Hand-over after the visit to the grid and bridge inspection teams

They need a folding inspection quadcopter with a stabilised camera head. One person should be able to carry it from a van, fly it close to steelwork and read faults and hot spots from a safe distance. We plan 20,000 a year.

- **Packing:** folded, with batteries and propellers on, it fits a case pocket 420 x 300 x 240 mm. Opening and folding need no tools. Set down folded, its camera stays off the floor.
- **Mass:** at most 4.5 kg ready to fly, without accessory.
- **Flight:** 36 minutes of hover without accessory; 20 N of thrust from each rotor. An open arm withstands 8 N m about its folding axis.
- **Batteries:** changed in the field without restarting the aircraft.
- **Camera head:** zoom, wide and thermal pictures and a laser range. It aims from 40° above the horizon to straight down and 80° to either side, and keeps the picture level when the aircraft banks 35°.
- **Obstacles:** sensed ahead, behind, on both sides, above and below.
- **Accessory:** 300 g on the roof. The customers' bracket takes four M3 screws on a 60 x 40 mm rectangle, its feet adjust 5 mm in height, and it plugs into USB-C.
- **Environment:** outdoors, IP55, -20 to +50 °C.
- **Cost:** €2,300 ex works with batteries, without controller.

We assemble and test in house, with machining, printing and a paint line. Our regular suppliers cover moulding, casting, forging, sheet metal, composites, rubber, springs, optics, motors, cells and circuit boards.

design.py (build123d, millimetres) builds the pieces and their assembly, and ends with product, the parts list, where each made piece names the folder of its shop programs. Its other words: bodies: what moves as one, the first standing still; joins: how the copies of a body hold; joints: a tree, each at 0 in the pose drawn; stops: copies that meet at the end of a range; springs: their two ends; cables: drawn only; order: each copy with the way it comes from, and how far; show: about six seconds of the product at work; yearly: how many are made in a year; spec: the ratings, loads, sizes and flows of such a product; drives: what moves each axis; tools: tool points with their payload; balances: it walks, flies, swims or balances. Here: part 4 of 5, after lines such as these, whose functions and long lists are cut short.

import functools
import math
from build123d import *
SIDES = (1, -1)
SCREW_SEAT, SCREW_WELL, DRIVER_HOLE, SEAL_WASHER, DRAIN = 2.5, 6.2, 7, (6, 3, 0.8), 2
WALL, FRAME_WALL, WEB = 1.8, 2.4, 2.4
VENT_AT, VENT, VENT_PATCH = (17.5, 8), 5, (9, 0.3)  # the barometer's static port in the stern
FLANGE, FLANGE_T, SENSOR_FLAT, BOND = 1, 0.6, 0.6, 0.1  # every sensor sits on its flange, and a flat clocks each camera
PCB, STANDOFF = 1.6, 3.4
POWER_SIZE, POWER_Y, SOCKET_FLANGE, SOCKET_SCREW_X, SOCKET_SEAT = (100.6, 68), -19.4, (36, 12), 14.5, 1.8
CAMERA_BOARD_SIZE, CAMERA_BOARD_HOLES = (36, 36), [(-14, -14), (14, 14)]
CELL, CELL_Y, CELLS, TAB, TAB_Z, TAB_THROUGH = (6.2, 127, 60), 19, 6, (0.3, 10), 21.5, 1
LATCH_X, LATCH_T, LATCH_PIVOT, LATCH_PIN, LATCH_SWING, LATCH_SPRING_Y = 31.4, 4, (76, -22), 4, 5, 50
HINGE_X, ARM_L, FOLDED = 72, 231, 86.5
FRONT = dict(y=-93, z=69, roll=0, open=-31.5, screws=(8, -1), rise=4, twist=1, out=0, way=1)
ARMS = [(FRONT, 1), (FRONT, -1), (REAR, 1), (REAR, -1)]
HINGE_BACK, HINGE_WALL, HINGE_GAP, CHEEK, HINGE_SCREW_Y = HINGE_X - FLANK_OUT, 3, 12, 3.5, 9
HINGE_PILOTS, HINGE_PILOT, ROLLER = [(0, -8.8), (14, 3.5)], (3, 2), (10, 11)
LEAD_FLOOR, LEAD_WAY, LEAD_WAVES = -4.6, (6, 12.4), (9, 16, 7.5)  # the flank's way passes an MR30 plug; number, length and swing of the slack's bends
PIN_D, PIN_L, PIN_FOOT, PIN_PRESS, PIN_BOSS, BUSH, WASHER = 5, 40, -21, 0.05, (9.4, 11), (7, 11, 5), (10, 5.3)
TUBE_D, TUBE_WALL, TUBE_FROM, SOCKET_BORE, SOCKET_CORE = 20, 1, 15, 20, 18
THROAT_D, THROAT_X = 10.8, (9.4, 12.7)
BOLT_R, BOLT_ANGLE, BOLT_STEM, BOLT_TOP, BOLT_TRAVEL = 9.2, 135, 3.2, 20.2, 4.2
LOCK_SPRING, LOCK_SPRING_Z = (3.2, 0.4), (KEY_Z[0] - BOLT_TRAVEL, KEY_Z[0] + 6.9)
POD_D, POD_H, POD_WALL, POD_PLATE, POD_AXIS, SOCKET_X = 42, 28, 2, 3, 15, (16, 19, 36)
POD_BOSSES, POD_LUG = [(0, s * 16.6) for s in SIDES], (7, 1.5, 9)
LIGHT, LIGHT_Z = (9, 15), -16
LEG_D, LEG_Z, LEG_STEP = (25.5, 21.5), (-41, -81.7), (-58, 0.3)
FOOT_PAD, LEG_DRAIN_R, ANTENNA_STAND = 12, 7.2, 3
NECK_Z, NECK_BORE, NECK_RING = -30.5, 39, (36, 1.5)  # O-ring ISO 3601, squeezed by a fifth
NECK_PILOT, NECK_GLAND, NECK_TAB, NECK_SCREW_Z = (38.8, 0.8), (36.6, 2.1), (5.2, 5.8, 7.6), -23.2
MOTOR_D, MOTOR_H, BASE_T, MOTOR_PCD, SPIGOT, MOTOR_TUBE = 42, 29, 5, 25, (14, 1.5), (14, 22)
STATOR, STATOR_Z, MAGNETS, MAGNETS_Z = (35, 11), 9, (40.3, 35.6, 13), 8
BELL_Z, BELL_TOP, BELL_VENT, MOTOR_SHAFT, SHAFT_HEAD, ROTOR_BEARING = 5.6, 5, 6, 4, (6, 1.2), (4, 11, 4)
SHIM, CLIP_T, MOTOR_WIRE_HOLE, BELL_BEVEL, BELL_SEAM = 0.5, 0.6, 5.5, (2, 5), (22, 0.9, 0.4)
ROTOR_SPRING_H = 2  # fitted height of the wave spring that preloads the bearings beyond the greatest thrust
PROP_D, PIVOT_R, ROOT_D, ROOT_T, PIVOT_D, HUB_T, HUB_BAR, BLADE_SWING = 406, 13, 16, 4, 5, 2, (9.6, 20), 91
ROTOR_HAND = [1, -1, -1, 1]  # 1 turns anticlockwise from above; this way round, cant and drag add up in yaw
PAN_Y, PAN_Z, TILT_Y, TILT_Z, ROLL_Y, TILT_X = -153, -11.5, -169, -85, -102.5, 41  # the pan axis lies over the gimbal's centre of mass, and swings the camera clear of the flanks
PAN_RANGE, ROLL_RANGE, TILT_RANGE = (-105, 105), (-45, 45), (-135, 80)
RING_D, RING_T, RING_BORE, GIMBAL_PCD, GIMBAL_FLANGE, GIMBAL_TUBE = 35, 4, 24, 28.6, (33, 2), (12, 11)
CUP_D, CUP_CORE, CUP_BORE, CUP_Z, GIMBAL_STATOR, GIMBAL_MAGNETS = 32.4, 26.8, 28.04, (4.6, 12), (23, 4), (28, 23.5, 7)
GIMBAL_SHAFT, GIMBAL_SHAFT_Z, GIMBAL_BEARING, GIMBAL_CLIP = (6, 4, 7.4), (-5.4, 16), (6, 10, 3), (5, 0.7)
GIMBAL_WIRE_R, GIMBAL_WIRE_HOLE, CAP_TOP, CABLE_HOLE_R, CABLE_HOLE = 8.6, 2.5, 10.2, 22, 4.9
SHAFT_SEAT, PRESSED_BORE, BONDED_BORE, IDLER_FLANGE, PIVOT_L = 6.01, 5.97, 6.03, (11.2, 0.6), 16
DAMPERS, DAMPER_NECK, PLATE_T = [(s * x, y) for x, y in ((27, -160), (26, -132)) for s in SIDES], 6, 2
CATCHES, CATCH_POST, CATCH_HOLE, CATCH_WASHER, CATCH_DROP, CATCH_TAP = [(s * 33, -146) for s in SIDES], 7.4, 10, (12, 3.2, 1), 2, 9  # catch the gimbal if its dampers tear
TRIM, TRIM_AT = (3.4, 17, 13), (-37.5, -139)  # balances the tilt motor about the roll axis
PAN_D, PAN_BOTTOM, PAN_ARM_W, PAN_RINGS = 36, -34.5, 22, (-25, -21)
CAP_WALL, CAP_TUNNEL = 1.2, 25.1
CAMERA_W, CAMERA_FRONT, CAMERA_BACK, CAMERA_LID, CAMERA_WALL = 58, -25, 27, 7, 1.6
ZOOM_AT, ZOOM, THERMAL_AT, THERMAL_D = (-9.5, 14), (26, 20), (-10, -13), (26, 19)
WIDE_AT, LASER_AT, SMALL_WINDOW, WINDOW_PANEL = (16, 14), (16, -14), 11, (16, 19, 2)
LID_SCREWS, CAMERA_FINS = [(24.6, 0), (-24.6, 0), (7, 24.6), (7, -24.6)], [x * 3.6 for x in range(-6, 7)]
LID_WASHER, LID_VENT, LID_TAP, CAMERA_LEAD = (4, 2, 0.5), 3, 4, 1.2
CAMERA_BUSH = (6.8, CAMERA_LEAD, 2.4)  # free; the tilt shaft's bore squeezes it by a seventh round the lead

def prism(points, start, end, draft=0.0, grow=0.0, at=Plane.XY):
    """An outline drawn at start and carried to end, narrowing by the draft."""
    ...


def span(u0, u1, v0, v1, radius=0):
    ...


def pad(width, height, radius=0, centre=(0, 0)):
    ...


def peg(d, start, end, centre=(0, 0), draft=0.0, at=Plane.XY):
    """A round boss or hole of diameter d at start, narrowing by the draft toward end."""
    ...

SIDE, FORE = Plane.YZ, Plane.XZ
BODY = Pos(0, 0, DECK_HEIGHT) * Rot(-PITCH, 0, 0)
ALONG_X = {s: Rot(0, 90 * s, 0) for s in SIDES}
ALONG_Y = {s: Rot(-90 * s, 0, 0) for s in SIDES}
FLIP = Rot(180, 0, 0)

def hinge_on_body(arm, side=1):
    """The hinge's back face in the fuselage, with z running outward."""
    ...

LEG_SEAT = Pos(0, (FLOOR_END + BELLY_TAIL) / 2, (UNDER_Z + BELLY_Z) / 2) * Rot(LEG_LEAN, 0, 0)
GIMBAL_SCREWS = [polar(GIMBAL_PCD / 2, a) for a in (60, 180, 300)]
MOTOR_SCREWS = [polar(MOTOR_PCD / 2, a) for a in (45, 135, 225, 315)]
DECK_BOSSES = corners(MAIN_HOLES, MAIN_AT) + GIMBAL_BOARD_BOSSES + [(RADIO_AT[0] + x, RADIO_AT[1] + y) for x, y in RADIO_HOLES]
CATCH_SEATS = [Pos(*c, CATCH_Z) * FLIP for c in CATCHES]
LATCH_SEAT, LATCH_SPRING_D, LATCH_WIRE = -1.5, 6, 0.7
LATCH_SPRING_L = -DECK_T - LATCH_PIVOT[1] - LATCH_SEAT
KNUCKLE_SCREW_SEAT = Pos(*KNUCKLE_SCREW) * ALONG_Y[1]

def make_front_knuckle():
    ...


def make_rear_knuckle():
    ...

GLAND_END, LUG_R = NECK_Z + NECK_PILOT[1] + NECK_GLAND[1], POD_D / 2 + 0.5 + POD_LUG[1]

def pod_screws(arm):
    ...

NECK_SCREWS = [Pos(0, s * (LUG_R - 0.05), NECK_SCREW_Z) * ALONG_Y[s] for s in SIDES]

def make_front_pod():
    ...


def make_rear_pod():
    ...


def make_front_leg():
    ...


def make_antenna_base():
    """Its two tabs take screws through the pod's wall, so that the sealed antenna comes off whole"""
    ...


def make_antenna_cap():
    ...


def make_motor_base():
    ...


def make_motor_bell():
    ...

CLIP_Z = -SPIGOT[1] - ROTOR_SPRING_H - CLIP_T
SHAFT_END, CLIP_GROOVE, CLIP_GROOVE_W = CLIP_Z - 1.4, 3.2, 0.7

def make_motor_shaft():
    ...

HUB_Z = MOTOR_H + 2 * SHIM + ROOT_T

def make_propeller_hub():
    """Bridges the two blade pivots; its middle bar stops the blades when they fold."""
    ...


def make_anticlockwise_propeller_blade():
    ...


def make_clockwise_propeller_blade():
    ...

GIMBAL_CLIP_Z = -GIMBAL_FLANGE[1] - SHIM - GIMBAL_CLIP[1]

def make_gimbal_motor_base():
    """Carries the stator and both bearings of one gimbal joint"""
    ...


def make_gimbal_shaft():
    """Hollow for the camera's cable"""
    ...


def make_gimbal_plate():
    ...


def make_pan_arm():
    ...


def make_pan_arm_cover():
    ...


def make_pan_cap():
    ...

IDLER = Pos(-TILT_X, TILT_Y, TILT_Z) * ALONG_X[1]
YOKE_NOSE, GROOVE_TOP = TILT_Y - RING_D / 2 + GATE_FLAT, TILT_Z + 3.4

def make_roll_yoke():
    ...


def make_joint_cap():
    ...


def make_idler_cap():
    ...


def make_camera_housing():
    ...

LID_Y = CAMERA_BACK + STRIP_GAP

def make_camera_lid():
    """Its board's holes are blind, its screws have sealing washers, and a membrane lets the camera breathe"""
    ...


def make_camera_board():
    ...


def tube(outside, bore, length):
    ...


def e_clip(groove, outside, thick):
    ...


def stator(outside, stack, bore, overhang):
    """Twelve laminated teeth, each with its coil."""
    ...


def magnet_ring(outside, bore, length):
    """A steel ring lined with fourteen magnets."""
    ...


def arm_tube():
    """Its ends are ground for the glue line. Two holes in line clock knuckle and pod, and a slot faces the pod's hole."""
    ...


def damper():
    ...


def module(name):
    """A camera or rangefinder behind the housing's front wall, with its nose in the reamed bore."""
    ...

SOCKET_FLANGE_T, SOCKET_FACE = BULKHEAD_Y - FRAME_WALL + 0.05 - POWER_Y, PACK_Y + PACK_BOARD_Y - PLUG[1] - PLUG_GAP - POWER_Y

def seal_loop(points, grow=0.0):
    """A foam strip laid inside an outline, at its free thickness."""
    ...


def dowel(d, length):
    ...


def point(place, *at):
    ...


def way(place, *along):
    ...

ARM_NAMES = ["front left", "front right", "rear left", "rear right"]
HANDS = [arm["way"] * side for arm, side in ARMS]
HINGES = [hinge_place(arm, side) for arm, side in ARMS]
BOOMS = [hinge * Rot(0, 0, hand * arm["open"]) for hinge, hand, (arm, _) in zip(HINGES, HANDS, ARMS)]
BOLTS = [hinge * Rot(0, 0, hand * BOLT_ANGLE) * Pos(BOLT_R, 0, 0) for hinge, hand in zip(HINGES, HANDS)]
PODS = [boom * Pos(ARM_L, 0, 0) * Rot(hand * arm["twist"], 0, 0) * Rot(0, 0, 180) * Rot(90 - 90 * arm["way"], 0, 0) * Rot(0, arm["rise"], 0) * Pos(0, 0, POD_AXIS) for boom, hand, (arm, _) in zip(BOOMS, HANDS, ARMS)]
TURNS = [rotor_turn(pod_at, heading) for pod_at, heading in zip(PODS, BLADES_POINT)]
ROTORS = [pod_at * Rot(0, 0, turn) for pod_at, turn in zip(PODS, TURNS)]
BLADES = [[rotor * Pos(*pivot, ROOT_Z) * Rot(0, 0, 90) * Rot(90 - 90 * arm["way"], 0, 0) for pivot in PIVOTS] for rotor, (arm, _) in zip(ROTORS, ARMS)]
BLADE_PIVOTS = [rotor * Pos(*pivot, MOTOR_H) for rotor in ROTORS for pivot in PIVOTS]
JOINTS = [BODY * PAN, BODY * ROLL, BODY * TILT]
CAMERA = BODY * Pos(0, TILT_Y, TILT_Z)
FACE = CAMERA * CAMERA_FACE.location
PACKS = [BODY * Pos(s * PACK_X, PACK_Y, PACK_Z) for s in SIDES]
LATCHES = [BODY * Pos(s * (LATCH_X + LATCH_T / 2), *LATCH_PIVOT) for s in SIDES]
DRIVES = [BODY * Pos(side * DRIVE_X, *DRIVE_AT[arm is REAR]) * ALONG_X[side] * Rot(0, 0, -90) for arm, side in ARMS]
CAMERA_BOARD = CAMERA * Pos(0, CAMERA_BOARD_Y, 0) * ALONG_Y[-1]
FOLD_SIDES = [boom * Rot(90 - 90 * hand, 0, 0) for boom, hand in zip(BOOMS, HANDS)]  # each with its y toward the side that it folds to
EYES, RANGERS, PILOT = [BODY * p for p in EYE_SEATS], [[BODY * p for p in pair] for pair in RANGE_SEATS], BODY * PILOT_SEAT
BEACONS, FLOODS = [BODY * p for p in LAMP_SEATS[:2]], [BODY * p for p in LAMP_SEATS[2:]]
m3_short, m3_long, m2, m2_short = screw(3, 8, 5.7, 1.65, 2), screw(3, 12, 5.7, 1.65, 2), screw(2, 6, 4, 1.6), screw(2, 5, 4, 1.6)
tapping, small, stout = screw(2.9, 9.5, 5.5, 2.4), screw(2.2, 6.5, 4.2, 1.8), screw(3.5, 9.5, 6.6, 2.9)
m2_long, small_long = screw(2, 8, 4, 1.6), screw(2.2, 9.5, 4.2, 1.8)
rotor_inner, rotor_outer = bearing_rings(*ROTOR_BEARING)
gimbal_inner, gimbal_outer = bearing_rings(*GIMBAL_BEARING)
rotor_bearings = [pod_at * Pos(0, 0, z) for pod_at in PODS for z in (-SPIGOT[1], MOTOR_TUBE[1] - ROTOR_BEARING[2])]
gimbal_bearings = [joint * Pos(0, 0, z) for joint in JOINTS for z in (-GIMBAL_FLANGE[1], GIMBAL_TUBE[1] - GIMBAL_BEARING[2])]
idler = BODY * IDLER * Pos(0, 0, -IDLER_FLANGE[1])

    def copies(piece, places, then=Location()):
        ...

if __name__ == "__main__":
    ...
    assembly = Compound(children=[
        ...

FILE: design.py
        *copies(make_front_knuckle(), [BOOMS[0], BOOMS[1] * FLIP]),  # Front knuckle
        *copies(make_rear_knuckle(), [BOOMS[2] * FLIP, BOOMS[3]]),  # Rear knuckle
        *copies(tube(THROAT_D, THROAT_D - 0.8, THROAT_X[1] - THROAT_X[0]), BOOMS, Pos(THROAT_X[0], 0, 0) * ALONG_X[1]),  # Knuckle wire bush
        *copies(arm_tube(), FOLD_SIDES, Pos(TUBE_FROM, 0, 0) * ALONG_X[1]),  # Arm tube
        *copies(m2, FOLD_SIDES, KNUCKLE_SCREW_SEAT),  # Knuckle screw, thread lock
        *copies(small, [pod_at * place for pod_at, (arm, _) in zip(PODS, ARMS) for place in pod_screws(arm)]),  # Pod screw
        *copies(make_front_pod(), PODS[:2]),  # Front pod
        *copies(make_rear_pod(), PODS[2:]),  # Rear pod
        *copies(prism(pad(*LIGHT, 1.5), 0, 3.6), PODS, Pos(-19.6, 0, LIGHT_Z) * ALONG_X[-1] * Rot(0, 0, 90)),  # Arm light
        *copies(make_front_leg(), PODS[:2]),  # Front leg
        *copies(peg(FOOT_PAD, 0, -2, draft=25), PODS[:2], Pos(0, 0, LEG_Z[1])),  # Foot pad
        *copies(peg(9, 0, 36), PODS[:2], Pos(0, 0, LEG_Z[1] + WALL + ANTENNA_STAND)),  # Link antenna
        *copies(make_antenna_base(), PODS[2:]),  # Antenna base
        *copies(Torus((NECK_RING[0] + NECK_RING[1]) / 2, NECK_RING[1] / 2), PODS[2:], Pos(0, 0, GLAND_END - NECK_GLAND[1] / 2)),  # Antenna seal
        *copies(peg(20, 0, -4) + peg(28, -4, -43), PODS[2:], Pos(0, 0, -POD_H - 1)),  # Positioning antenna
        *copies(make_antenna_cap(), PODS[2:]),  # Antenna cap
        *copies(tapping, [pod_at * Pos(*c, -POD_H - SCREW_SEAT) for pod_at in PODS[:2] for c in POD_BOSSES], FLIP),  # Front leg screw
        *copies(small_long, [pod_at * place for pod_at in PODS[2:] for place in NECK_SCREWS]),  # Antenna screw
        *copies(make_motor_base(), PODS),  # Motor base
        *copies(tube(MOTOR_WIRE_HOLE, MOTOR_WIRE_HOLE - 0.9, BASE_T), PODS, Pos(-MOTOR_PCD / 2, 0, 0)),  # Motor wire bush
        *copies(m3_short, [pod_at * Pos(*c, -POD_PLATE) for pod_at in PODS for c in MOTOR_SCREWS], FLIP),  # Motor screw, thread lock
        *copies(stator(*STATOR, MOTOR_TUBE[0] + 0.04, 2.4), PODS, Pos(0, 0, STATOR_Z)),  # Motor stator
        *copies(rotor_outer, rotor_bearings),  # Rotor bearing outer
        *copies(rotor_inner, rotor_bearings),  # Rotor bearing inner
        *copies(make_motor_bell(), ROTORS),  # Motor bell
        *copies(magnet_ring(*MAGNETS), ROTORS, Pos(0, 0, MAGNETS_Z)),  # Motor magnet ring
        *copies(make_motor_shaft(), ROTORS),  # Motor shaft
        *copies(tube(6, MOTOR_SHAFT + 0.1, MOTOR_H - BELL_TOP - MOTOR_TUBE[1]), ROTORS, Pos(0, 0, MOTOR_TUBE[1])),  # Bell spacer
        *copies(tube(6, MOTOR_SHAFT + 0.1, ROTOR_SPRING_H), ROTORS, Pos(0, 0, CLIP_Z + CLIP_T)),  # Rotor wave washer
        *copies(e_clip(CLIP_GROOVE, 7, CLIP_T), ROTORS, Pos(0, 0, CLIP_Z)),  # Rotor clip
        *copies(make_propeller_hub(), ROTORS),  # Propeller hub
        *copies(tube(PIVOT_D, 3.2, HUB_Z - MOTOR_H), BLADE_PIVOTS),  # Blade sleeve
        *copies(tube(*WASHER, SHIM), BLADE_PIVOTS),  # Blade washer
        *copies(tube(*WASHER, SHIM), BLADE_PIVOTS, Pos(0, 0, SHIM + ROOT_T)),  # Blade wave washer
        *copies(m3_long, BLADE_PIVOTS, Pos(0, 0, HUB_Z + HUB_T - MOTOR_H)),  # Blade screw, thread lock
        *copies(make_clockwise_propeller_blade(), [p for pair, hand in zip(BLADES, ROTOR_HAND) for p in pair if hand < 0]),  # Clockwise propeller blade
        *copies(make_anticlockwise_propeller_blade(), [p for pair, hand in zip(BLADES, ROTOR_HAND) for p in pair if hand > 0]),  # Anticlockwise propeller blade
        *copies(damper(), [BODY * Pos(*c) for c in DAMPERS[:2]]),  # Firm gimbal damper
        *copies(damper(), [BODY * Pos(*c) for c in DAMPERS[2:]]),  # Gimbal damper

        *copies(tube(*CATCH_WASHER), [BODY * seat for seat in CATCH_SEATS]),  # Catch washer
        *copies(m3_short, [BODY * seat for seat in CATCH_SEATS], Pos(0, 0, CATCH_WASHER[2])),  # Catch screw, thread lock
        BODY * make_gimbal_plate(),  # Gimbal plate-1
        BODY * make_pan_arm(),  # Pan arm-1
        *copies(make_pan_arm_cover(), [BODY * Pos(x, 0, 0) for x in (PAN_ARM_W / 2, -PAN_ARM_W / 2 - 0.8)], SIDE.location),  # Pan arm cover
        BODY * Pos(0, PAN_Y, PAN_BOTTOM) * make_pan_cap(),  # Pan cap-1
        BODY * make_roll_yoke(),  # Roll yoke-1
        BODY * Pos(*TRIM_AT, GROOVE_TOP) * prism(pad(*TRIM[:2]), 0, -TRIM[2]),  # Trim weight-1
        *copies(make_gimbal_motor_base(), JOINTS),  # Gimbal motor base
        *copies(stator(*GIMBAL_STATOR, GIMBAL_TUBE[0] + 0.04, 1.1), JOINTS, Pos(0, 0, 5.8)),  # Gimbal stator
        *copies(magnet_ring(*GIMBAL_MAGNETS), JOINTS, Pos(0, 0, CUP_Z[1] - GIMBAL_MAGNETS[2])),  # Gimbal magnet ring
        *copies(make_gimbal_shaft(), JOINTS),  # Gimbal shaft
        *copies(tube(GIMBAL_SHAFT[1] - 0.04, GIMBAL_SHAFT[1] - 0.4, GIMBAL_SHAFT_Z[1] - GIMBAL_SHAFT_Z[0]), JOINTS, Pos(0, 0, GIMBAL_SHAFT_Z[0])),  # Shaft wire bush
        *copies(tube(GIMBAL_WIRE_HOLE - 0.04, GIMBAL_WIRE_HOLE - 0.6, 3.5), JOINTS, Pos(0, GIMBAL_WIRE_R, -GIMBAL_FLANGE[1])),  # Gimbal wire bush
        *copies(tube(CABLE_HOLE - 0.3, CABLE_HOLE - 0.8, 3), JOINTS[1:], Pos(CABLE_HOLE_R, 0, 0)),  # Link wire bush
        JOINTS[2] * Pos(0, 0, GIMBAL_SHAFT_Z[1] + BOND) * tube(*CAMERA_BUSH),  # Camera wire bush-1
        *copies(gimbal_outer, gimbal_bearings),  # Gimbal bearing outer
        *copies(gimbal_inner, gimbal_bearings),  # Gimbal bearing inner
        *copies(tube(7.6, GIMBAL_SHAFT[0] + 0.1, SHIM), JOINTS, Pos(0, 0, -GIMBAL_FLANGE[1] - SHIM)),  # Gimbal wave washer
        *copies(e_clip(GIMBAL_CLIP[0], 11, GIMBAL_CLIP[1]), JOINTS, Pos(0, 0, GIMBAL_CLIP_Z)),  # Gimbal clip
        *copies(tube(10, GIMBAL_SHAFT[0] + 0.04, 2), JOINTS, Pos(0, 0, GIMBAL_SHAFT_Z[0])),  # Encoder ring
        *copies(prism(span(-4, 4, -9.4, -5.9), 0, -3), JOINTS, Pos(0, 0, -GIMBAL_FLANGE[1])),  # Encoder reader
        *copies(make_joint_cap(), JOINTS[1:]),  # Joint cap
        *copies(m2, [joint * Pos(*c, -GIMBAL_FLANGE[1] - CAP_WALL * (k > 0)) for k, joint in enumerate(JOINTS) for c in GIMBAL_SCREWS], FLIP),  # Gimbal screw, thread lock
        idler * dowel(GIMBAL_SHAFT[0], PIVOT_L),  # Tilt pivot-1
        idler * (gimbal_outer + tube(IDLER_FLANGE[0], GIMBAL_BEARING[1] - 1, IDLER_FLANGE[1])),  # Idler bearing outer-1
        idler * gimbal_inner,  # Idler bearing inner-1
        BODY * IDLER * make_idler_cap(),  # Idler cap-1
        CAMERA * make_camera_housing(),  # Camera housing-1
        CAMERA * Pos(0, CAMERA_BACK, 0) * ALONG_Y[1] * seal_loop(pad(CAMERA_W, CAMERA_W, 5)),  # Camera seal-1
        CAMERA * make_camera_lid(),  # Camera lid-1
        CAMERA * Pos(0, LID_Y + CAMERA_LID, 0) * ALONG_Y[1] * peg(VENT_PATCH[0], 0, VENT_PATCH[1]),  # Camera vent-1
        *copies(tube(*LID_WASHER), [CAMERA * Pos(x, LID_Y + 2, z) for x, z in LID_SCREWS], ALONG_Y[1]),  # Camera lid washer
        *copies(m2_long, [CAMERA * Pos(x, LID_Y + 2 + LID_WASHER[2], z) for x, z in LID_SCREWS], ALONG_Y[1]),  # Camera lid screw, thread lock
        CAMERA_BOARD * make_camera_board(),  # Camera board-1
        *copies(m2_short, [CAMERA_BOARD * Pos(*c, PCB) for c in CAMERA_BOARD_HOLES]),  # Camera board screw, thread lock
        FACE * module("zoom"),  # Zoom camera-1
        FACE * module("thermal"),  # Thermal camera-1
        FACE * module("wide"),  # Wide camera-1
        FACE * module("laser"),  # Laser rangefinder-1
        FACE * Pos(*ZOOM_AT) * prism(pad(*ZOOM, 2), -1.1, -0.1),  # Zoom window-1
        FACE * Pos(*THERMAL_AT) * peg(THERMAL_D[1], 0.4, 1.6),  # Thermal window-1
        *copies(peg(SMALL_WINDOW, -1.1, -0.3), [FACE * Pos(*c) for c in (WIDE_AT, LASER_AT)]),  # Small window
    ])


# ---------------------------------------------------------------- product
def made(name, material, finish, **more):
    return {name: {"folder": name.lower().replace(" ", "_"), "material": material, "finish": finish, **more}}


def bought(name, what, material=None, finish=None, grams=None, **more):
    return {name: {"bought": what, **{k: v for k, v in dict(material=material, finish=finish, grams=grams).items() if v}, **more}}


def some(name, group=0, each=1):
    """The copies of a piece that belong to one arm, pack or joint."""
    return [f"{name}-{group * each + k + 1}" for k in range(each)]


def one(name, group=0):
    return some(name, group)[0]


def put(names, place=None, *along, travel=30):
    names = [names] if isinstance(names, str) else names
    return {"put": names, **({"from": way(place, *along), "travel": travel} if place else {})}


def group(name, steps, place, *along, travel=40):
    return [{"group": name, "steps": steps}, put("@" + name, place, *along, travel=travel)]


SLATE, DARK, BLACK = "#565a63 plastic", "#2e2f33 plastic", "#1b1c1e plastic"
CAST, NYLON, BLACK_PAINT, GREY_PAINT = "aluminium A380", "PA6-GF30", "#232427 paint", "#45484e paint"
ROTOR_MOTOR = "frameless brushless outrunner motor 3511, 12 slots, 14 poles, 290 rpm per volt, 22 V 350 W, sensorless"
GIMBAL_MOTOR = "frameless brushless gimbal motor 2304, 12 slots, 14 poles, 12 V 6 W"
PIECES = {}
for entry in [
    made("Frame", NYLON, BLACK), made("Left flank", NYLON, SLATE), made("Right flank", NYLON, SLATE), made("Belly", NYLON, "#44474e plastic"), made("Rear leg", NYLON, DARK),
    made("Deck", CAST, GREY_PAINT), made("Drive heat sink", CAST, "aluminium"), made("Cover gasket", "foam", "black foam"), made("Top cover", "PC-ABS", "#686a6f paint"),
    made("Pack latch", "acetal (POM)", DARK), made("Latch spring", "stainless steel 304", "stainless steel"), made("Pack base", "PC V0", "#3b3d42 plastic"), made("Pack lid", "PC V0", "#3b3d42 plastic"),
    made("Pack gasket", "foam", "black foam"), made("Lead clamp", "rubber EPDM", "black rubber"),
    *(made(f"{name.capitalize()} hinge {part}", NYLON, SLATE) for name in ARM_NAMES for part in ("block", "cap")),
    made("Lock bolt", "stainless steel 316", "stainless steel"), made("Lock guide", "sintered stainless steel", "stainless steel"),
    made("Lock spring", "stainless steel 304", "stainless steel"), made("Lock button", "acetal (POM)", DARK),
    made("Front knuckle", CAST, BLACK_PAINT), made("Rear knuckle", CAST, BLACK_PAINT), made("Front pod", NYLON, DARK), made("Rear pod", NYLON, DARK), made("Front leg", NYLON, DARK),
    made("Antenna base", "PC", DARK), made("Antenna cap", "PC", DARK),
    made("Motor base", "aluminium 6061-T6", "#232427 anodised"), made("Motor bell", "aluminium 6061-T6", "#232427 anodised"), made("Motor shaft", "stainless steel 420", "stainless steel"),
    made("Propeller hub", CAST, BLACK_PAINT), made("Clockwise propeller blade", NYLON, "#3a3a3d plastic"), made("Anticlockwise propeller blade", NYLON, "#3a3a3d plastic"),
    *(made(name, CAST, BLACK_PAINT) for name in ("Gimbal plate", "Pan arm")), *(made(name, CAST, GREY_PAINT) for name in ("Roll yoke", "Joint cap", "Camera housing", "Camera lid")),
    made("Gimbal motor base", "aluminium 6061-T6", "#232427 anodised"), made("Gimbal shaft", "stainless steel 303", "stainless steel"),
    made("Pan arm cover", "PC", DARK), made("Pan cap", "PC", DARK), made("Idler cap", "PC", "#45484e plastic"),
    # The drive and power boards lie in the bay, which is sealed above and drains below, and are varnished
    *(made(f"{name} board", "FR4", "black") for name in ("Main", "Radio", "Gimbal", "Inertial", "Drive", "Power", "Camera", "Pack")),
    *(bought(f"{name} screw", "TAPPING 2.9x9.5", "stainless steel", "blackened steel") for name in ("Cover", "Belly", "Skirt", "Rear leg", "Hinge cap", "Front leg")),
    *(bought(f"{name} screw", f"TAPPING {size}", "stainless steel", "blackened steel") for name, size in (("Pod", "2.2x6.5"), ("Antenna", "2.2x9.5"), ("Fan", "3.5x9.5"))),
    *(bought(f"{name} screw, thread lock", "ISO7380 M3x8", "stainless steel", "blackened steel") for name in ("Flank", "Motor", "Deck", "Catch")),
    *(bought(f"{name} screw, thread lock", "ISO7380 M3x12", "stainless steel", "blackened steel") for name in ("Hinge", "Blade")),
    *(bought(f"{name} screw, thread lock", "ISO7045 M2x6", "stainless steel", "blackened steel") for name in ("Board", "Gimbal", "Sink", "Knuckle")),
    *(bought(f"{name} screw, thread lock", "ISO7045 M2x5", "stainless steel", "blackened steel") for name in ("Drive", "Socket", "Camera board")),
    bought("Camera lid screw, thread lock", "ISO7045 M2x8", "stainless steel", "blackened steel"), bought("Camera lid washer", "nylon sealing washer 2 x 4 x 0.5", "PA6", BLACK, 0.01),
    bought("Cover washer", "nylon sealing washer 3 x 6 x 0.8", "PA6", BLACK, 0.02), bought("Catch washer", "washer 3.2 x 12 x 1", "stainless steel", "blackened steel", 0.8),
    *(bought(f"{name} seal", "self-adhesive closed-cell foam strip 1.6 x 1, cut to length", "foam", "black foam", 0.1) for name in ("Camera", "Bay", "Sink")),
    *(bought(f"{name} vent", "self-adhesive vent patch 9 mm, water-repellent polyester membrane, high air flow", "PET", BLACK, 0.02) for name in ("Cover", "Pack", "Camera")),
    bought("Antenna seal", "ORING 36x1.5", "silicone", "black rubber"), bought("Lead roller", "spacer sleeve 5.3 x 10 x 11", "acetal (POM)", BLACK, 0.85),
    bought("Drive pad", "soft thermal pad 42 x 14 x 3, 6 W/mK", "silicone", "pink rubber", 4.3), bought("Radio pad", "soft thermal pad 16 x 16 x 4, 6 W/mK", "silicone", "pink rubber", 2.4),
    bought("Hinge insert", "INSERT M3x6"), bought("Mount insert", "INSERT M3x6"), bought("Hinge pin", "ISO2338 5x40", "stainless steel"), bought("Tilt pivot", "ISO2338 6x16", "stainless steel"),
    bought("Hinge bush", "flanged plain bush 5 x 7 x 4.5, flange 11 x 0.5, plastic", "filled pa6 with solid lubricant", "dark grey plastic", 0.22),
    bought("Arm tube", "carbon fibre tube 20 x 18, cut to length, ends ground and cross-drilled", "carbon fibre epoxy", "#2a2a2d plastic", 18.5),
    bought("Vision camera", "global shutter camera module with serialiser, 10 mm fisheye lens, 3.3 V 0.2 W", "glass", "#15151c plastic", 2.5),
    bought("Infrared emitter", "time-of-flight laser emitter module, 7 mm, 3.3 V 0.2 W", "glass", "#120c10 plastic", 0.8),
    bought("Infrared receiver", "time-of-flight sensor module, 7 mm, 3.3 V 0.1 W", "glass", "#120c10 plastic", 0.8),
    bought("Pilot camera", "low-light camera module with serialiser, 161 degree lens, 3.3 V 0.5 W", "glass", "#1a1424 plastic", 6),
    bought("Beacon", "sealed white LED strobe module 5 V 1 W", "PC", "#e8e6dc plastic", 1.5), bought("Landing light", "sealed white LED module 5 V 1 W", "PC", "#e8e6dc plastic", 1.2),
    bought("Arm light", "sealed red and green LED module with its driver, 12 V 0.3 W", "PC", "#a9a9a6 plastic", 1),
    bought("Power button", "sealed push button switch 9 mm", "PC", DARK, 1.5), bought("Accessory port", "sealed USB-C panel socket, 8.4 x 2.6", "PBT", BLACK, 2),
    bought("Processor", "vision processor with deserialisers, memory, flash and clock, system in package, BGA 23 x 23, 5 V 6 W", "epoxy", BLACK, 2.5), bought("Thermal pad", "thermal pad 23 x 23 x 2, 6 W/mK", "silicone", "pink rubber", 2.5),
    bought("Inertial damper pad", "self-adhesive damping foam pad 26 x 22 x 4", "foam", "dark grey foam", 0.6),
    bought("Fan", "axial fan 25 x 25 x 10, 12 V 1 W, IP55", "PBT", BLACK, 7.8),
    bought("Pack socket", "blade battery connector with a sealing flange, board mount, male, 60 A", "PBT", BLACK, 6,
           threads=[{"male": False, "d": 2, "pitch": 0.4, "from": [s * SOCKET_SCREW_X, 0, round(SOCKET_FLANGE_T, 2)], "to": [s * SOCKET_SCREW_X, 0, 0]} for s in SIDES]),
    bought("Pack plug", "blade battery connector, board mount, female, 60 A", "PBT", BLACK, 5),
    bought("Cell", "silicon-anode lithium polymer pouch cell 3.73 V 7.1 Ah, 26.5 Wh, 32 A peak, with 10 mm tabs", "aluminium foil pouch", "aluminium", 99), bought("Cell cushion", "self-adhesive foam strip 32 x 4, squeezed to 2.7", "foam", "dark grey foam", 0.9),
    bought("Cell pad", "self-adhesive soft foam strip 50 x 2", "foam", "dark grey foam", 0.7), bought("Cell heater", "self-adhesive heating film 33 x 119, 22 V 30 W, with a 10k thermistor and thermal fuse", "polyimide", "#b8862e plastic", 2),
    bought("Level key", "membrane key with four LEDs, 16 x 7", "PET", BLACK, 0.4), bought("Foot pad", "FOOT 12x2", "rubber EPDM", "black rubber"),
    bought("Link antenna", "dipole antenna 2.4 and 5.8 GHz, 9 x 36", "FR4", BLACK, 2.5), bought("Positioning antenna", "RTK helix antenna 28 x 43", "polyimide", "#b8862e plastic", 14),
    bought("Motor stator", ROTOR_MOTOR, "electrical steel and copper", "copper", 50),
    bought("Motor magnet ring", ROTOR_MOTOR, "steel and neodymium", "nickel", 25),
    *(bought(f"Rotor bearing {ring}", "sealed ball bearing 694-2RS, 4 x 11 x 4", "stainless steel", "stainless steel", grams) for ring, grams in (("inner", 0.5), ("outer", 1.2))),
    *(bought(f"Gimbal bearing {ring}", "sealed ball bearing MR106-2RS, 6 x 10 x 3", "stainless steel", "stainless steel", grams) for ring, grams in (("inner", 0.25), ("outer", 0.45))),
    *(bought(f"Idler bearing {ring}", "flanged sealed ball bearing MF106-2RS, 6 x 10 x 3", "stainless steel", "stainless steel", grams) for ring, grams in (("inner", 0.25), ("outer", 0.55))),
    bought("Bell spacer", "spacer sleeve 4.1 x 6 x 2", "stainless steel", "stainless steel", 0.25), bought("Blade sleeve", "spacer sleeve 3.2 x 5 x 5", "stainless steel", "stainless steel", 0.45),
    bought("Rotor wave washer", "crest-to-crest wave spring washer 4.1 x 6, 2.6 free, 28 N, five turns of 0.22 with flat ends", "stainless spring steel", "stainless steel", 0.18),
    bought("Gimbal wave washer", "wave spring washer 6.1 x 7.6, 0.9 free, 15 N", "stainless spring steel", "stainless steel", 0.03),
    bought("Rotor clip", "DIN6799 3.2", "stainless steel"), bought("Gimbal clip", "DIN6799 5", "stainless steel"),
    *(bought(f"{name} washer", "ptfe washer 5.3 x 10 x 0.5", "PTFE", "white plastic", 0.06) for name in ("Blade", "Hinge")),
    *(bought(f"{name} wave washer", f"wave spring washer 5.3 x 10, 0.9 free, {newtons} N", "stainless spring steel", "stainless steel", 0.08) for name, newtons in (("Blade", 25), ("Hinge", 60))),
    bought("Harness grommet", "cable grommet for a 12 mm hole in a 1.6 mm wall", "rubber EPDM", "black rubber", 0.4), bought("Motor wire bush", "cable bush 5.5 x 4.6 x 5", "silicone", "black rubber", 0.05),
    bought("Gimbal grommet", "oval bellows cable grommet for a 24 x 13 hole in a 1.6 mm wall", "silicone", "black rubber", 1.3), bought("Shelf grommet", "slide-in cable grommet for a 16 mm notch in a 2.4 mm wall", "rubber EPDM", "black rubber", 0.7),
    bought("Knuckle wire bush", "cable sleeve 10.8 x 10, cut to length", "PA12", "white plastic", 0.05),
    bought("Shaft wire bush", "cable sleeve 4 x 3.6, cut to length", "PA12", "white plastic", 0.05), bought("Gimbal wire bush", "cable sleeve 2.5 x 1.9, cut to length", "PA12", "white plastic", 0.01),
    bought("Camera wire bush", "slit single-wire seal 6.8 x 1.2 x 2.4, for a 6 mm cavity", "silicone", "black rubber", 0.08),
    bought("Link wire bush", "cable sleeve 4.6 x 4.1, cut to length", "PA12", "white plastic", 0.01), bought("Trim weight", "tungsten alloy balance weight 3.4 x 17 x 13", "tungsten alloy", "nickel", 13.5),
    # The firm pair is in front, which brings the dampers' centre of stiffness over the gimbal's centre of mass
    *(bought(name, f"silicone gimbal damping ball, 6 mm neck, {shore} Shore A", "silicone", "black rubber", 0.9) for name, shore in (("Firm gimbal damper", 60), ("Gimbal damper", 40))),
    bought("Gimbal stator", GIMBAL_MOTOR, "electrical steel and copper", "copper", 10),
    bought("Gimbal magnet ring", GIMBAL_MOTOR, "steel and neodymium", "nickel", 8.5),
    bought("Encoder ring", "encoder magnet ring 10 x 6 x 2, diametral", "neodymium", "nickel", 0.7), bought("Encoder reader", "magnetic encoder reader, off axis, 14 bit, analogue output, 3.3 V", "epoxy", BLACK, 0.3),
    bought("Zoom camera", "zoom camera module with serialiser, 48 MP, 21 to 75 mm, 3.3 V 1.5 W", "glass", BLACK, 45), bought("Thermal camera", "uncooled thermal camera core with serialiser, 640 x 512, 9.1 mm, 3.3 V 1 W", "aluminium", BLACK, 28),
    bought("Wide camera", "wide camera module with serialiser, 12 MP, 84 degrees, 3.3 V 0.6 W", "glass", BLACK, 7), bought("Laser rangefinder", "laser rangefinder module 1200 m, 3.3 V 0.8 W", "aluminium", BLACK, 14),
    bought("Zoom window", "coated glass window 26 x 20 x 1", "glass", "clear", 1.3), bought("Small window", "coated glass window 11 x 0.8", "glass", "clear", 0.2),
    bought("Thermal window", "germanium window 19 x 1.2", "germanium", "#4a3438 plastic", 1.8),
]:
    PIECES.update(entry)

BODIES, JOINS, AXES, STOPS, DRIVEN, SPRINGS, ARM_STEPS = {"fuselage": []}, [], [], [], [], [], []
FLANKS = ["Left flank-1", "Right flank-1"]


def parked(k, turn):
    """The rotor angle at which the folded blades lie along their arm, clear of the flank: inward at -90, outward at 90."""
    return round((turn + 4.5 * ARMS[k][1] - TURNS[k] + 180) % 360 - 180, 1) * ROTOR_HAND[k] * ARMS[k][0]["way"]


for k, (name, (arm, side), hand) in enumerate(zip(ARM_NAMES, ARMS, HANDS)):
    hinge, boom, pod_at, rotor, bolt = HINGES[k], BOOMS[k], PODS[k], ROTORS[k], BOLTS[k]
    end = "Front" if arm is FRONT else "Rear"
    block, cap, knuckle_copy, pod_copy = f"{name.capitalize()} hinge block-1", f"{name.capitalize()} hinge cap-1", one(f"{end} knuckle", k % 2), one(f"{end} pod", k % 2)
    outers, inners, bushes = some("Rotor bearing outer", k, 2), some("Rotor bearing inner", k, 2), some("Hinge bush", k, 2)
    base, bell, shaft, coil, magnets, spar = (one(n, k) for n in ("Motor base", "Motor bell", "Motor shaft", "Motor stator", "Motor magnet ring", "Arm tube"))
    blades = some("Clockwise propeller blade" if ROTOR_HAND[k] < 0 else "Anticlockwise propeller blade", k // 2, 2)
    if arm is FRONT:
        fittings, screws = [one(n, k) for n in ("Front leg", "Link antenna", "Foot pad")], some("Front leg screw", k, 2)
        JOINS += [[fittings[0], other, "glue"] for other in fittings[1:]]
        closing = [*group(f"{name} leg", [put(fittings[0]), put(fittings[1], pod_at, travel=60), put(fittings[2], pod_at, 0, 0, -1)], pod_at, 0, 0, -1), put(screws, pod_at, 0, 0, -1, travel=65)]
    else:
        fittings, screws = [one(n, k - 2) for n in ("Antenna base", "Positioning antenna", "Antenna cap", "Antenna seal")], some("Antenna screw", k - 2, 2)
        JOINS += [[fittings[0], fittings[1], "glue"], [fittings[0], fittings[2], "weld"]]
        closing = [*group(f"{name} antenna", [put(fittings[0]), *(put(n, pod_at, 0, 0, -1, travel=50) for n in fittings[1:3]), put(fittings[3], pod_at)], pod_at, 0, 0, -1), *(put(n, pod_at, 0, s, 0) for n, s in zip(screws, SIDES))]
    BODIES[f"{name} arm"] = [knuckle_copy, *bushes, one("Knuckle wire bush", k), spar, one("Knuckle screw, thread lock", k), *some("Pod screw", k, 2), pod_copy, one("Arm light", k),
                             *fittings, *screws, base, one("Motor wire bush", k), coil, *outers, *some("Motor screw, thread lock", k, 4)]
    BODIES[f"{name} rotor"] = [bell, magnets, shaft, *inners, *(one(n, k) for n in ("Bell spacer", "Rotor wave washer", "Rotor clip", "Propeller hub")),
                               *(c for n in ("Blade sleeve", "Blade washer", "Blade wave washer", "Blade screw, thread lock") for c in some(n, k, 2))]
    BODIES[f"{name} lock"] = key, button = [one("Lock bolt", k), one("Lock button", k)]
    JOINS += [*([b, knuckle_copy, "press"] for b in bushes), [spar, knuckle_copy, "glue"], [spar, pod_copy, "glue"], [one("Arm light", k), pod_copy, "glue"], [coil, base, "glue"], [one("Motor wire bush", k), base, "glue"], [magnets, bell, "glue"],
              [shaft, bell, "press"], *([o, base, "glue"] for o in outers), [one("Rotor clip", k), shaft, "snap"], [one("Knuckle wire bush", k), knuckle_copy, "glue"], [button, key, "press"], [one("Hinge pin", k), block, "press"],
              [one("Lock guide", k), block, "press"]]
    sweep = FOLDED - arm["open"]
    AXES += [{"name": f"{name} lock", "type": "slide", "on": "fuselage", "moves": f"{name} lock", "at": point(bolt), "axis": way(bolt, 0, 0, -1), "range": [0, BOLT_TRAVEL]},
             {"name": f"{name} fold", "type": "hinge", "on": "fuselage", "moves": f"{name} arm", "at": point(hinge), "axis": way(hinge, 0, 0, hand), "range": [0, sweep], "lifted": True,
              "after": {f"{name} lock": BOLT_TRAVEL, f"{name} rotor": parked(k, -90), f"{ARM_NAMES[k ^ 2]} rotor": parked(k ^ 2, 90)}, "holds_by": [key, knuckle_copy]},
             {"name": f"{name} rotor", "type": "hinge", "on": f"{name} arm", "moves": f"{name} rotor", "at": point(pod_at), "axis": way(pod_at, 0, 0, ROTOR_HAND[k] * arm["way"])}]
    STOPS += [{"joint": f"{name} lock", "at": 0, "between": [key, knuckle_copy]}, {"joint": f"{name} lock", "at": BOLT_TRAVEL, "between": [key, block]},
              {"joint": f"{name} fold", "at": 0, "between": [knuckle_copy, block]}, {"joint": f"{name} fold", "at": sweep, "between": [knuckle_copy, block]}]
    SPRINGS.append({"copy": one("Lock spring", k), "from": ["fuselage", point(bolt, 0, 0, LOCK_SPRING_Z[0])], "to": [f"{name} lock", point(bolt, 0, 0, LOCK_SPRING_Z[1])]})
    DRIVEN.append({"joint": f"{name} rotor", "by": [coil, magnets], "rated": 0.3, "peak": 0.53, "speed": 33000})
    for n, (blade_copy, s) in enumerate(zip(blades, SIDES)):
        BODIES[f"{name} blade {n + 1}"] = [blade_copy]
        AXES.append({"name": f"{name} blade {n + 1}", "type": "hinge", "on": f"{name} rotor", "moves": f"{name} blade {n + 1}", "at": point(BLADES[k][n]), "axis": way(rotor, 0, 0, -s),
                     "range": [90 - BLADE_SWING, 90 + BLADE_SWING], "holds_by": [some("Blade wave washer", k, 2)[n], blade_copy]})
    motor = [put(base), put(one("Motor wire bush", k), pod_at), put([outers[0], inners[0]], pod_at, 0, 0, -1), put([outers[1], inners[1]], pod_at), put(coil, pod_at),
             *group(f"{name} bell", [put(bell), put(shaft, pod_at, travel=40), put(magnets, pod_at, 0, 0, -1), put(one("Bell spacer", k), pod_at, 0, 0, -1)], pod_at),
             put(one("Rotor wave washer", k), pod_at, 0, 0, -1), put(one("Rotor clip", k), rotor, -1, 0, 0)]
    propeller = [put(n, pod_at) for n in (some("Blade sleeve", k, 2), some("Blade washer", k, 2), blades, some("Blade wave washer", k, 2), one("Propeller hub", k), some("Blade screw, thread lock", k, 2))]
    built = [put(knuckle_copy), put(bushes[0], boom), put(bushes[1], boom, 0, 0, -1), put(one("Knuckle wire bush", k), boom, 1, 0, 0, travel=40), put(spar, boom, 1, 0, 0), put(one("Knuckle screw, thread lock", k), FOLD_SIDES[k], 0, 1, 0),
             put(pod_copy, boom, 1, 0, 0), *(put(n, pod_at * place) for n, place in zip(some("Pod screw", k, 2), pod_screws(arm))), put(one("Arm light", k), pod_at, -1, 0, 0),
             *group(f"{name} motor", motor, pod_at), put(some("Motor screw, thread lock", k, 4), pod_at, 0, 0, -1, travel=40), *closing, *propeller, put(one("Lead roller", k), boom, -1, 0, 0)]
    # The arm's leads are already plugged in. They drop into the block's open slot, and the loops inside pay out 25 mm while the knuckle is held over its pin; then they are clamped
    ARM_STEPS += [*group(f"{name} hinge block", [put(block), put(one("Lock guide", k), hinge, travel=40)], hinge, 1, 0, 0), put(some("Hinge screw, thread lock", k, 4), hinge, 1, 0, 0, travel=60),
                  put([one("Hinge pin", k), one("Lock spring", k)], hinge), put(key, hinge), put(one("Hinge washer", k), hinge),
                  *group(f"{name} arm", built, hinge, travel=36), {"put": [one("Lead clamp", k)], "path": [way(hinge, 0, 0, 18), way(hinge, 3, 0, 20)]},
                  put([one("Hinge wave washer", k), button], hinge), {"put": [cap], "path": [way(hinge, 0, 0, 13), way(hinge, 50, 0, 0)]}, put(some("Hinge cap screw", k, 2), hinge)]

# Gimbal. Its controller keeps the pan within 90 degrees each way; the camera clears the body at any roll and tilt, out to the stop lugs.
# Its leads are threaded before the pan arm is closed: the camera's with its micro-coaxial plug, the motors' with bare crimps that then click into their housings.
LINKS = ["fuselage", "pan arm", "roll yoke", "camera"]
OPTICS, WINDOWS = ["Zoom camera-1", "Thermal camera-1", "Wide camera-1", "Laser rangefinder-1"], ["Zoom window-1", "Thermal window-1", *some("Small window", 0, 2)]
BODIES |= {"pan arm": ["Pan arm-1", "Pan cap-1", *some("Pan arm cover", 0, 2), "Link wire bush-1", "Joint cap-1"], "roll yoke": ["Roll yoke-1", "Link wire bush-2", "Joint cap-2", "Idler cap-1", "Idler bearing outer-1", "Trim weight-1"],
           "camera": ["Camera housing-1", "Camera wire bush-1", "Camera seal-1", "Camera lid-1", "Camera vent-1", "Camera board-1", "Tilt pivot-1", "Idler bearing inner-1", *OPTICS, *WINDOWS,
                      *some("Camera lid washer", 0, 4), *some("Camera lid screw, thread lock", 0, 4), *some("Camera board screw, thread lock", 0, 2)]}
ROTOR_STEPS, JOINT_STEPS, CASTINGS, ALL_DAMPERS = [], [], ["Gimbal plate-1", "Pan arm-1", "Roll yoke-1", "Camera housing-1"], some("Firm gimbal damper", 0, 2) + some("Gimbal damper", 0, 2)
for k, (name, joint, limits, driven) in enumerate(zip(("pan", "roll", "tilt"), JOINTS, (PAN_RANGE, ROLL_RANGE, TILT_RANGE), CASTINGS[1:])):
    base, coil, magnets, shaft, washer, clip, ring, reader = (one(n, k) for n in ("Gimbal motor base", "Gimbal stator", "Gimbal magnet ring", "Gimbal shaft", "Gimbal wave washer", "Gimbal clip", "Encoder ring", "Encoder reader"))
    outers, inners, sleeve, bush = some("Gimbal bearing outer", k, 2), some("Gimbal bearing inner", k, 2), one("Shaft wire bush", k), one("Gimbal wire bush", k)
    BODIES[LINKS[k]] += [base, bush, coil, reader, *outers, *some("Gimbal screw, thread lock", k, 3)]
    BODIES[LINKS[k + 1]] += [magnets, shaft, sleeve, washer, clip, ring, *inners]
    JOINS += [[coil, base, "glue"], [magnets, driven, "glue"], [shaft, driven, "glue" if name == "tilt" else "press"], [clip, shaft, "snap"], [ring, shaft, "glue"], [reader, base, "glue"], [sleeve, shaft, "glue"], *([n, base, "glue"] for n in (bush, *outers))]
    AXES.append({"name": f"gimbal {name}", "type": "hinge", "on": LINKS[k], "moves": LINKS[k + 1], "at": point(joint, 0, 0, 5), "axis": way(joint), "range": list(limits)})
    STOPS += [{"joint": f"gimbal {name}", "at": at, "between": [driven, CASTINGS[k]]} for at in limits]
    DRIVEN.append({"joint": f"gimbal {name}", "by": [coil, magnets], "rated": 0.035, "peak": 0.07, "speed": 240})
    back = (joint, 0, 0, -1)
    ROTOR_STEPS.append([put(magnets, *back), put(shaft, *back), put(sleeve, *back)])
    JOINT_STEPS.append([*group(f"{name} motor", [put(base), put(bush, *back), put([outers[0], inners[0]], *back), put([outers[1], inners[1]], joint), put(coil, joint)], *back, travel=22),
                        put(washer, *back), put(clip, joint, -1, 0, 0, travel=22), put(ring, *back), put(reader, *back), *(put(one(n, k - 1), *back) for n in ("Link wire bush", "Joint cap") if k), put(some("Gimbal screw, thread lock", k, 3), *back)])
JOINS += [*([n, "Camera housing-1", "glue"] for n in [*OPTICS, *WINDOWS, "Camera seal-1", "Tilt pivot-1"]), ["Camera wire bush-1", "Camera housing-1", "press"],
          *([n, "Roll yoke-1", "glue"] for n in ("Idler bearing outer-1", "Idler cap-1", "Link wire bush-2", "Trim weight-1")),
          *([n, "Pan arm-1", "glue"] for n in ("Pan cap-1", "Link wire bush-1", *some("Pan arm cover", 0, 2))), ["Camera vent-1", "Camera lid-1", "glue"],
          # The dampers' soft heads are pulled through their holes
          *([d, n, "snap"] for d in ALL_DAMPERS for n in ("Deck-1", "Gimbal plate-1"))]
# The pan and roll shafts are pressed into their bare links, each on an anvil behind its hub; the tilt shaft is bonded through the yoke
GIMBAL_STEPS = [put("Camera housing-1"), put("Camera wire bush-1", BODY, 1, 0, 0), put(WINDOWS, FACE), put(OPTICS, FACE, 0, 0, -1, travel=60), put("Camera seal-1", FACE, 0, 0, -1),
                *group("camera lid", [put("Camera lid-1"), put("Camera vent-1", FACE, 0, 0, -1), put("Camera board-1", FACE), put(some("Camera board screw, thread lock", 0, 2), FACE)], FACE, 0, 0, -1),
                *(put(some(n, 0, 4), FACE, 0, 0, -1) for n in ("Camera lid washer", "Camera lid screw, thread lock")),
                ROTOR_STEPS[2][0], *group("roll yoke", [put("Roll yoke-1"), *ROTOR_STEPS[1], put("Trim weight-1", BODY, 0, 0, -1)], BODY, 0, 1, 0, travel=70), *ROTOR_STEPS[2][1:], *JOINT_STEPS[2],
                put("Tilt pivot-1", BODY, -1, 0, 0), put(["Idler bearing outer-1", "Idler bearing inner-1"], BODY, -1, 0, 0), put("Idler cap-1", BODY, -1, 0, 0),
                *group("pan arm", [put("Pan arm-1"), *ROTOR_STEPS[0]], BODY, 0, 1, 0, travel=80),
                *JOINT_STEPS[1], put("Gimbal plate-1", BODY), *JOINT_STEPS[0],
                {"put": ["Pan cap-1"], "path": [way(BODY, 0, 0, -4), way(BODY, 0, -70, 0)]}, *(put(n, BODY, s, 0, 0, travel=45) for n, s in zip(some("Pan arm cover", 0, 2), SIDES))]

# Packs and their latches
PACK_STEPS = []
for k, (name, pack, latch) in enumerate(zip(("left", "right"), PACKS, LATCHES)):
    base, lid, pcb, plug, cushion, heater, vent, key, lever = (one(n, k) for n in ("Pack base", "Pack lid", "Pack board", "Pack plug", "Cell cushion", "Cell heater", "Pack vent", "Level key", "Pack latch"))
    cells, pads = some("Cell", k, CELLS), some("Cell pad", k, 2)
    BODIES |= {f"{name} pack": [base, lid, pcb, plug, cushion, heater, vent, key, *cells, *pads], f"{name} latch": [lever]}
    JOINS += [[base, lid, "weld"], *([n, pcb, "solder"] for n in (plug, *cells)), *([n, lid, "glue"] for n in (cushion, plug)), *([n, base, "glue"] for n in (plug, key, vent, *cells)), *([a, b, "glue"] for a, b in zip([pads[1], *cells], [*cells, pads[0]])),
              *([heater, c, "glue"] for c in cells), [one("Pack socket", k), "Power board-1", "solder"], [one("Pack gasket", k), one("Pack socket", k), "glue"]]
    AXES += [{"name": f"{name} latch", "type": "hinge", "on": "fuselage", "moves": f"{name} latch", "at": point(latch), "axis": way(latch, -1, 0, 0), "range": [0, LATCH_SWING]},
             {"name": f"{name} pack", "type": "slide", "on": "fuselage", "moves": f"{name} pack", "at": point(pack), "axis": way(pack, 0, 1, 0), "range": [0, 100], "comes_out": True,
              "after": {f"{name} latch": LATCH_SWING}, "holds_by": [lever, lid]}]
    STOPS += [{"joint": f"{name} latch", "at": at, "between": [lever, "Frame-1"]} for at in (0, LATCH_SWING)] + [{"joint": f"{name} pack", "at": 0, "between": [base, "Frame-1"]}]
    seat = (0, LATCH_SPRING_Y - LATCH_PIVOT[0])
    SPRINGS.append({"copy": one("Latch spring", k), "from": [f"{name} latch", point(latch, *seat, LATCH_SEAT)], "to": ["fuselage", point(latch, *seat, LATCH_SEAT + LATCH_SPRING_L)]})
    # The stack's tabs are soldered into the board's slots on the bench, and both go into the base together
    stack = [put(cells[0]), *(put(c, pack, 1, 0, 0) for c in (*cells[1:], pads[0])), put(pads[1], pack, -1, 0, 0), put(heater, pack), put(pcb, pack, 0, -1, 0), put(plug, pack, 0, -1, 0)]
    PACK_STEPS += group(f"{name} pack", [put(base), put(vent, pack, travel=40), *group(f"{name} cell stack", stack, pack, travel=70),
                                         *group(f"{name} pack lid", [put(lid), put(cushion, pack, 0, 0, -1, travel=40)], pack), put(key, pack, 0, 1, 0)], pack, 0, 1, 0, travel=125)

# Sensors, lights, the power button and the port are bonded into the cover and the belly, which seals them
SEATED = {**dict(zip(some("Vision camera", 0, 12), EYES)), **{one(n, k): pair[i] for k, pair in enumerate(RANGERS) for i, n in enumerate(("Infrared emitter", "Infrared receiver"))},
          **dict(zip(some("Beacon", 0, 2) + some("Landing light", 0, 2), BEACONS + FLOODS)), "Pilot camera-1": PILOT, "Power button-1": BODY, "Accessory port-1": BODY}
SHELL_STEPS = {"Top cover-1": [put("Top cover-1"), put(some("Mount insert", 0, 4), BODY), put("Cover vent-1", BODY, 0, 1, 0)], "Belly-1": [put("Belly-1")]}
for copy, place in SEATED.items():
    shell = "Belly-1" if way(place)[2] < -0.9 else "Top cover-1"
    JOINS.append([copy, shell, "glue"])
    SHELL_STEPS[shell].append(put(copy, place, travel=16))
GROMMETS = [*some("Harness grommet", 0, 2), "Gimbal grommet-1"]  # these, the shelf's, and the motors' and the camera's wire bushes are potted with silicone round their leads
HINGE_INSERTS = [some("Hinge insert", k, 2) for k in range(4)]  # the left flank's, the frame's on the left, and the same on the right
JOINS += [*([n, "Deck-1", "glue"] for n in ("Cover gasket-1", "Thermal pad-1", "Radio pad-1", "Inertial damper pad-1")), *([n, "Deck-1", "snap"] for n in GROMMETS), ["Processor-1", "Main board-1", "solder"],
          ["Inertial damper pad-1", "Inertial board-1", "glue"], ["Cover vent-1", "Top cover-1", "glue"], *([n, "Frame-1", "glue"] for n in ("Sink seal-1", *some("Shelf grommet", 0, 2))),
          *([n, "Drive heat sink-1", "glue"] for n in some("Drive pad", 0, 4)), *([n, flank, "glue"] for n, flank in zip(some("Bay seal", 0, 2), FLANKS)),
          # The knurled inserts are melted into their holes
          *([n, host, "press"] for pair, host in zip(HINGE_INSERTS, (FLANKS[0], "Frame-1", FLANKS[1], "Frame-1")) for n in pair), *([n, "Top cover-1", "press"] for n in some("Mount insert", 0, 4))]

DECK_STEPS = [put("Deck-1"), put(ALL_DAMPERS, BODY, 0, 0, -1), put(GROMMETS, BODY), put(["Thermal pad-1", "Radio pad-1"], BODY), *group("main board", [put("Main board-1"), put("Processor-1", BODY, 0, 0, -1)], BODY),
              put(["Gimbal board-1", "Radio board-1"], BODY), put(some("Board screw, thread lock", 0, len(DECK_BOSSES)), BODY), put("Inertial damper pad-1", BODY), put("Inertial board-1", BODY), put("Cover gasket-1", BODY),
              *group("gimbal", GIMBAL_STEPS, BODY, 0, 0, -1, travel=16), *(put(some(n, 0, 2), BODY, 0, 0, -1, travel=12) for n in ("Catch washer", "Catch screw, thread lock"))]
# The power board goes in from the side, and then aft with its sockets through the bulkhead
ORDER = [put("Frame-1"), *(put(pair, BODY, s, 0, 0) for pair, s in zip(HINGE_INSERTS[1::2], SIDES)), {"group": "power board", "steps": [put("Power board-1"), *(put(some(n, 0, 2), BODY, 0, 1, 0) for n in ("Pack socket", "Pack gasket"))]},
         {"put": ["@power board"], "path": [way(BODY, 0, -10.5, 0), way(BODY, 105, 0, 0)]}, put(some("Socket screw, thread lock", 0, 4), BODY, 0, 1, 0, travel=110),
         put("Sink seal-1", BODY), put("Drive heat sink-1", BODY, travel=105), put(some("Sink screw, thread lock", 0, 2), BODY, 0, 0, -1),
         *(put(names, drive, travel=60) for k, drive in enumerate(DRIVES) for names in (one("Drive pad", k), one("Drive board", k), some("Drive screw, thread lock", k, 2))),
         put(some("Fan", 0, 2), BODY), put(some("Fan screw", 0, 4), BODY, 0, 1, 0),
         *group("belly", [*SHELL_STEPS["Belly-1"], *(put(n, BODY * LEG_SEAT, 0, 0, -1, travel=70) for n in (some("Rear leg", 0, 2), some("Rear leg screw", 0, 2)))], BODY, 0, 0, -1),
         put(some("Belly screw", 0, 4), BODY, 0, 0, -1), *(put([one("Pack latch", k), one("Shelf grommet", k)], BODY, s, 0, 0) for k, s in enumerate(SIDES)), put(some("Latch spring", 0, 2), BODY),
         *group("deck", DECK_STEPS, BODY, travel=120), put(some("Deck screw, thread lock", 0, 2), BODY, 0, 1, 0)]
# Each flank is held 60 mm off while its two arms' leads are passed through its ways and plugged in; a dab of sealant secures each plug
for k, (flank, s) in enumerate(zip(FLANKS, SIDES)):
    steps = [put(flank), put(HINGE_INSERTS[2 * k], BODY, s, 0, 0), put(one("Bay seal", k), BODY, -s, 0, 0)]
    ORDER += [*group(flank[:-2].lower(), steps, BODY, s, 0, 0), put(some("Flank screw, thread lock", k, 2) + some("Skirt screw", k, 2), BODY, s, 0, 0)]
ORDER += [*ARM_STEPS, *group("top cover", SHELL_STEPS["Top cover-1"], BODY), *(put(some(n, 0, 4), BODY, 0, 0, -1, travel=20) for n in ("Cover washer", "Cover screw")), *PACK_STEPS]

# Supply rails
#   22.4 V, 64 A peak: two six-cell packs, each fused and guarded by its pack board, joined by ideal diodes on the power board;
#     in flight the RETURN line bridges the diodes, so that the rotors' braking current charges the packs
#   12 V, 3 A: power board to the main board and on to the radio board; each drive board makes its own 12 V for its gates
#   12 V, 3 A: power board, a converter of its own and a 3 A fuse, by two 2 A contacts a pole to the gimbal board, and on to the camera board
#   12 V, 0.6 A: power board, a third converter, through a resettable fuse each to the arm lights and the fans
#   5 V, 3 A: main board to the processor, the beacons and the landing lights, and through a 1 A limiter to the accessory port
#   3.3 V, 2 A each: main board to the sensors and the inertial board; radio board to its modules; gimbal board to the encoders; camera board to the optical modules
# Loads and inputs
#   Rotor motors, 16 A peak: a drive board each, three 1 mm2 phase wires from its MR30 plug, unbroken through flank, clamp, hinge and tube; they have no encoder or brake
#   Gimbal motors, 0.8 A rated and 1.6 A peak: the gimbal board's bridges, a 2 A contact and an AWG 26 wire a phase through the hollow shafts;
#     each bridge has a shunt and trips at 1.75 A, and the controller keeps the three together under 2.5 A from the supply
#   Gimbal encoders: a three-core lead each to an analogue input of the gimbal board
#   Cameras: a serial link each, on micro-coaxial wire, to the processor; rangers, lamps and the power button: a lead each to the main board
#   Antennas: a coaxial lead each, along the arm, to the radio board's two satellite receivers and its link module; each receiver has its own two-way line to the flight controller
#   Fans and arm lights: a lead each to the power board
#   Pack heaters, 1.3 A, and their thermistors: a lead each to the pack board
#   Power button: it pulls the ON line low, which starts the converters and the drives' gate supplies; a latch on the main board then holds the line
#   Stop: the pilot's command cuts the drives' throttle lines; the power button has the ON line let go, which takes the gate supply from every drive
BEND, SOCKET_TOP, ZE_TOP = 3.3, PCB + 4.3, PCB + 7
RED, BLACK_LEAD, GREY_LEAD = "red rubber", "black rubber", "grey rubber"


def on(body, place, *spots):
    return [(body, (place * Pos(*at)).position) for at in spots]


def inside(*spots):
    return on("fuselage", BODY, *spots)


def from_socket(board_at, at, rise, body="fuselage", top=SOCKET_TOP):
    return on(body, board_at, (*at[:2], top), (*at[:2], top + rise))


def to_socket(*socket, **more):
    return from_socket(*socket, **more)[::-1]


def cable(d, finish, *runs):
    """A lead in straight runs from corner to corner, bent round each."""
    bodies, spots = zip(*(corner for run in runs for corner in run))
    legs = [b - a for a, b in zip(spots, spots[1:])]
    needs = [0, *(BEND * d * math.tan(math.radians(a.get_angle(b)) / 2) + 0.1 for a, b in zip(legs, legs[1:])), 0]
    fits = [min(1, 0.96 * leg.length / max(a + b, 0.1)) for leg, a, b in zip(legs, needs, needs[1:])]
    stations = [(bodies[0], spots[0], legs[0])]
    for k in range(1, len(legs)):
        reach = needs[k] * min(fits[k - 1:k + 1])
        stations += [(bodies[k], spots[k] - legs[k - 1].normalized() * reach, legs[k - 1]), (bodies[k], spots[k] + legs[k].normalized() * reach, legs[k])]
    stations.append((bodies[-1], spots[-1], legs[-1]))
    return {"d": d, "finish": finish, "through": [[body, [round(v, 2) for v in spot], [round(v, 4) for v in leg.normalized()]] for body, spot, leg in stations]}


def service_loop(k, level):
    """Inside the flank, long enough to let it stand 60 mm off: a front arm's leads arch through the bay, a rear arm's swing through the duct."""
    arm, side = ARMS[k]
    if arm is FRONT:
        x, foot = side * 39, hinge_on_body(FRONT).position.Z + level
        return inside((x, level - 50, level - 51), (x, -72 - level, level - 51), (x, -72 - level, foot - 1)) + on("fuselage", HINGES[k], (39 - HINGE_X, 0, level))
    return inside((side * 17, 16, level - 21.5), (side * 40, 27, level - 14)) + on("fuselage", HINGES[k], (39.3 - HINGE_X, 0, level))


def along_arm(k, level):
    """Through the clamp, round the roller on the hinge pin, and along the tube in waves that hold twice the slack that the fold takes."""
    count, length, swing = LEAD_WAVES
    waves = [(52 + length * n, swing * SIDES[n % 2]) for n in range(count)]
    spots = [(-0.5, -ROLLER[0] / 2 - 2.7), (THROAT_X[0] + 1, 0), (40, 0), *waves, (ARM_L - SOCKET_X[2], 0)]
    return on("fuselage", HINGES[k], (HINGE_WALL + 2.8 - HINGE_BACK, 0, level)) + on(f"{ARM_NAMES[k]} arm", BOOMS[k], *((x, HANDS[k] * y, level) for x, y in spots))
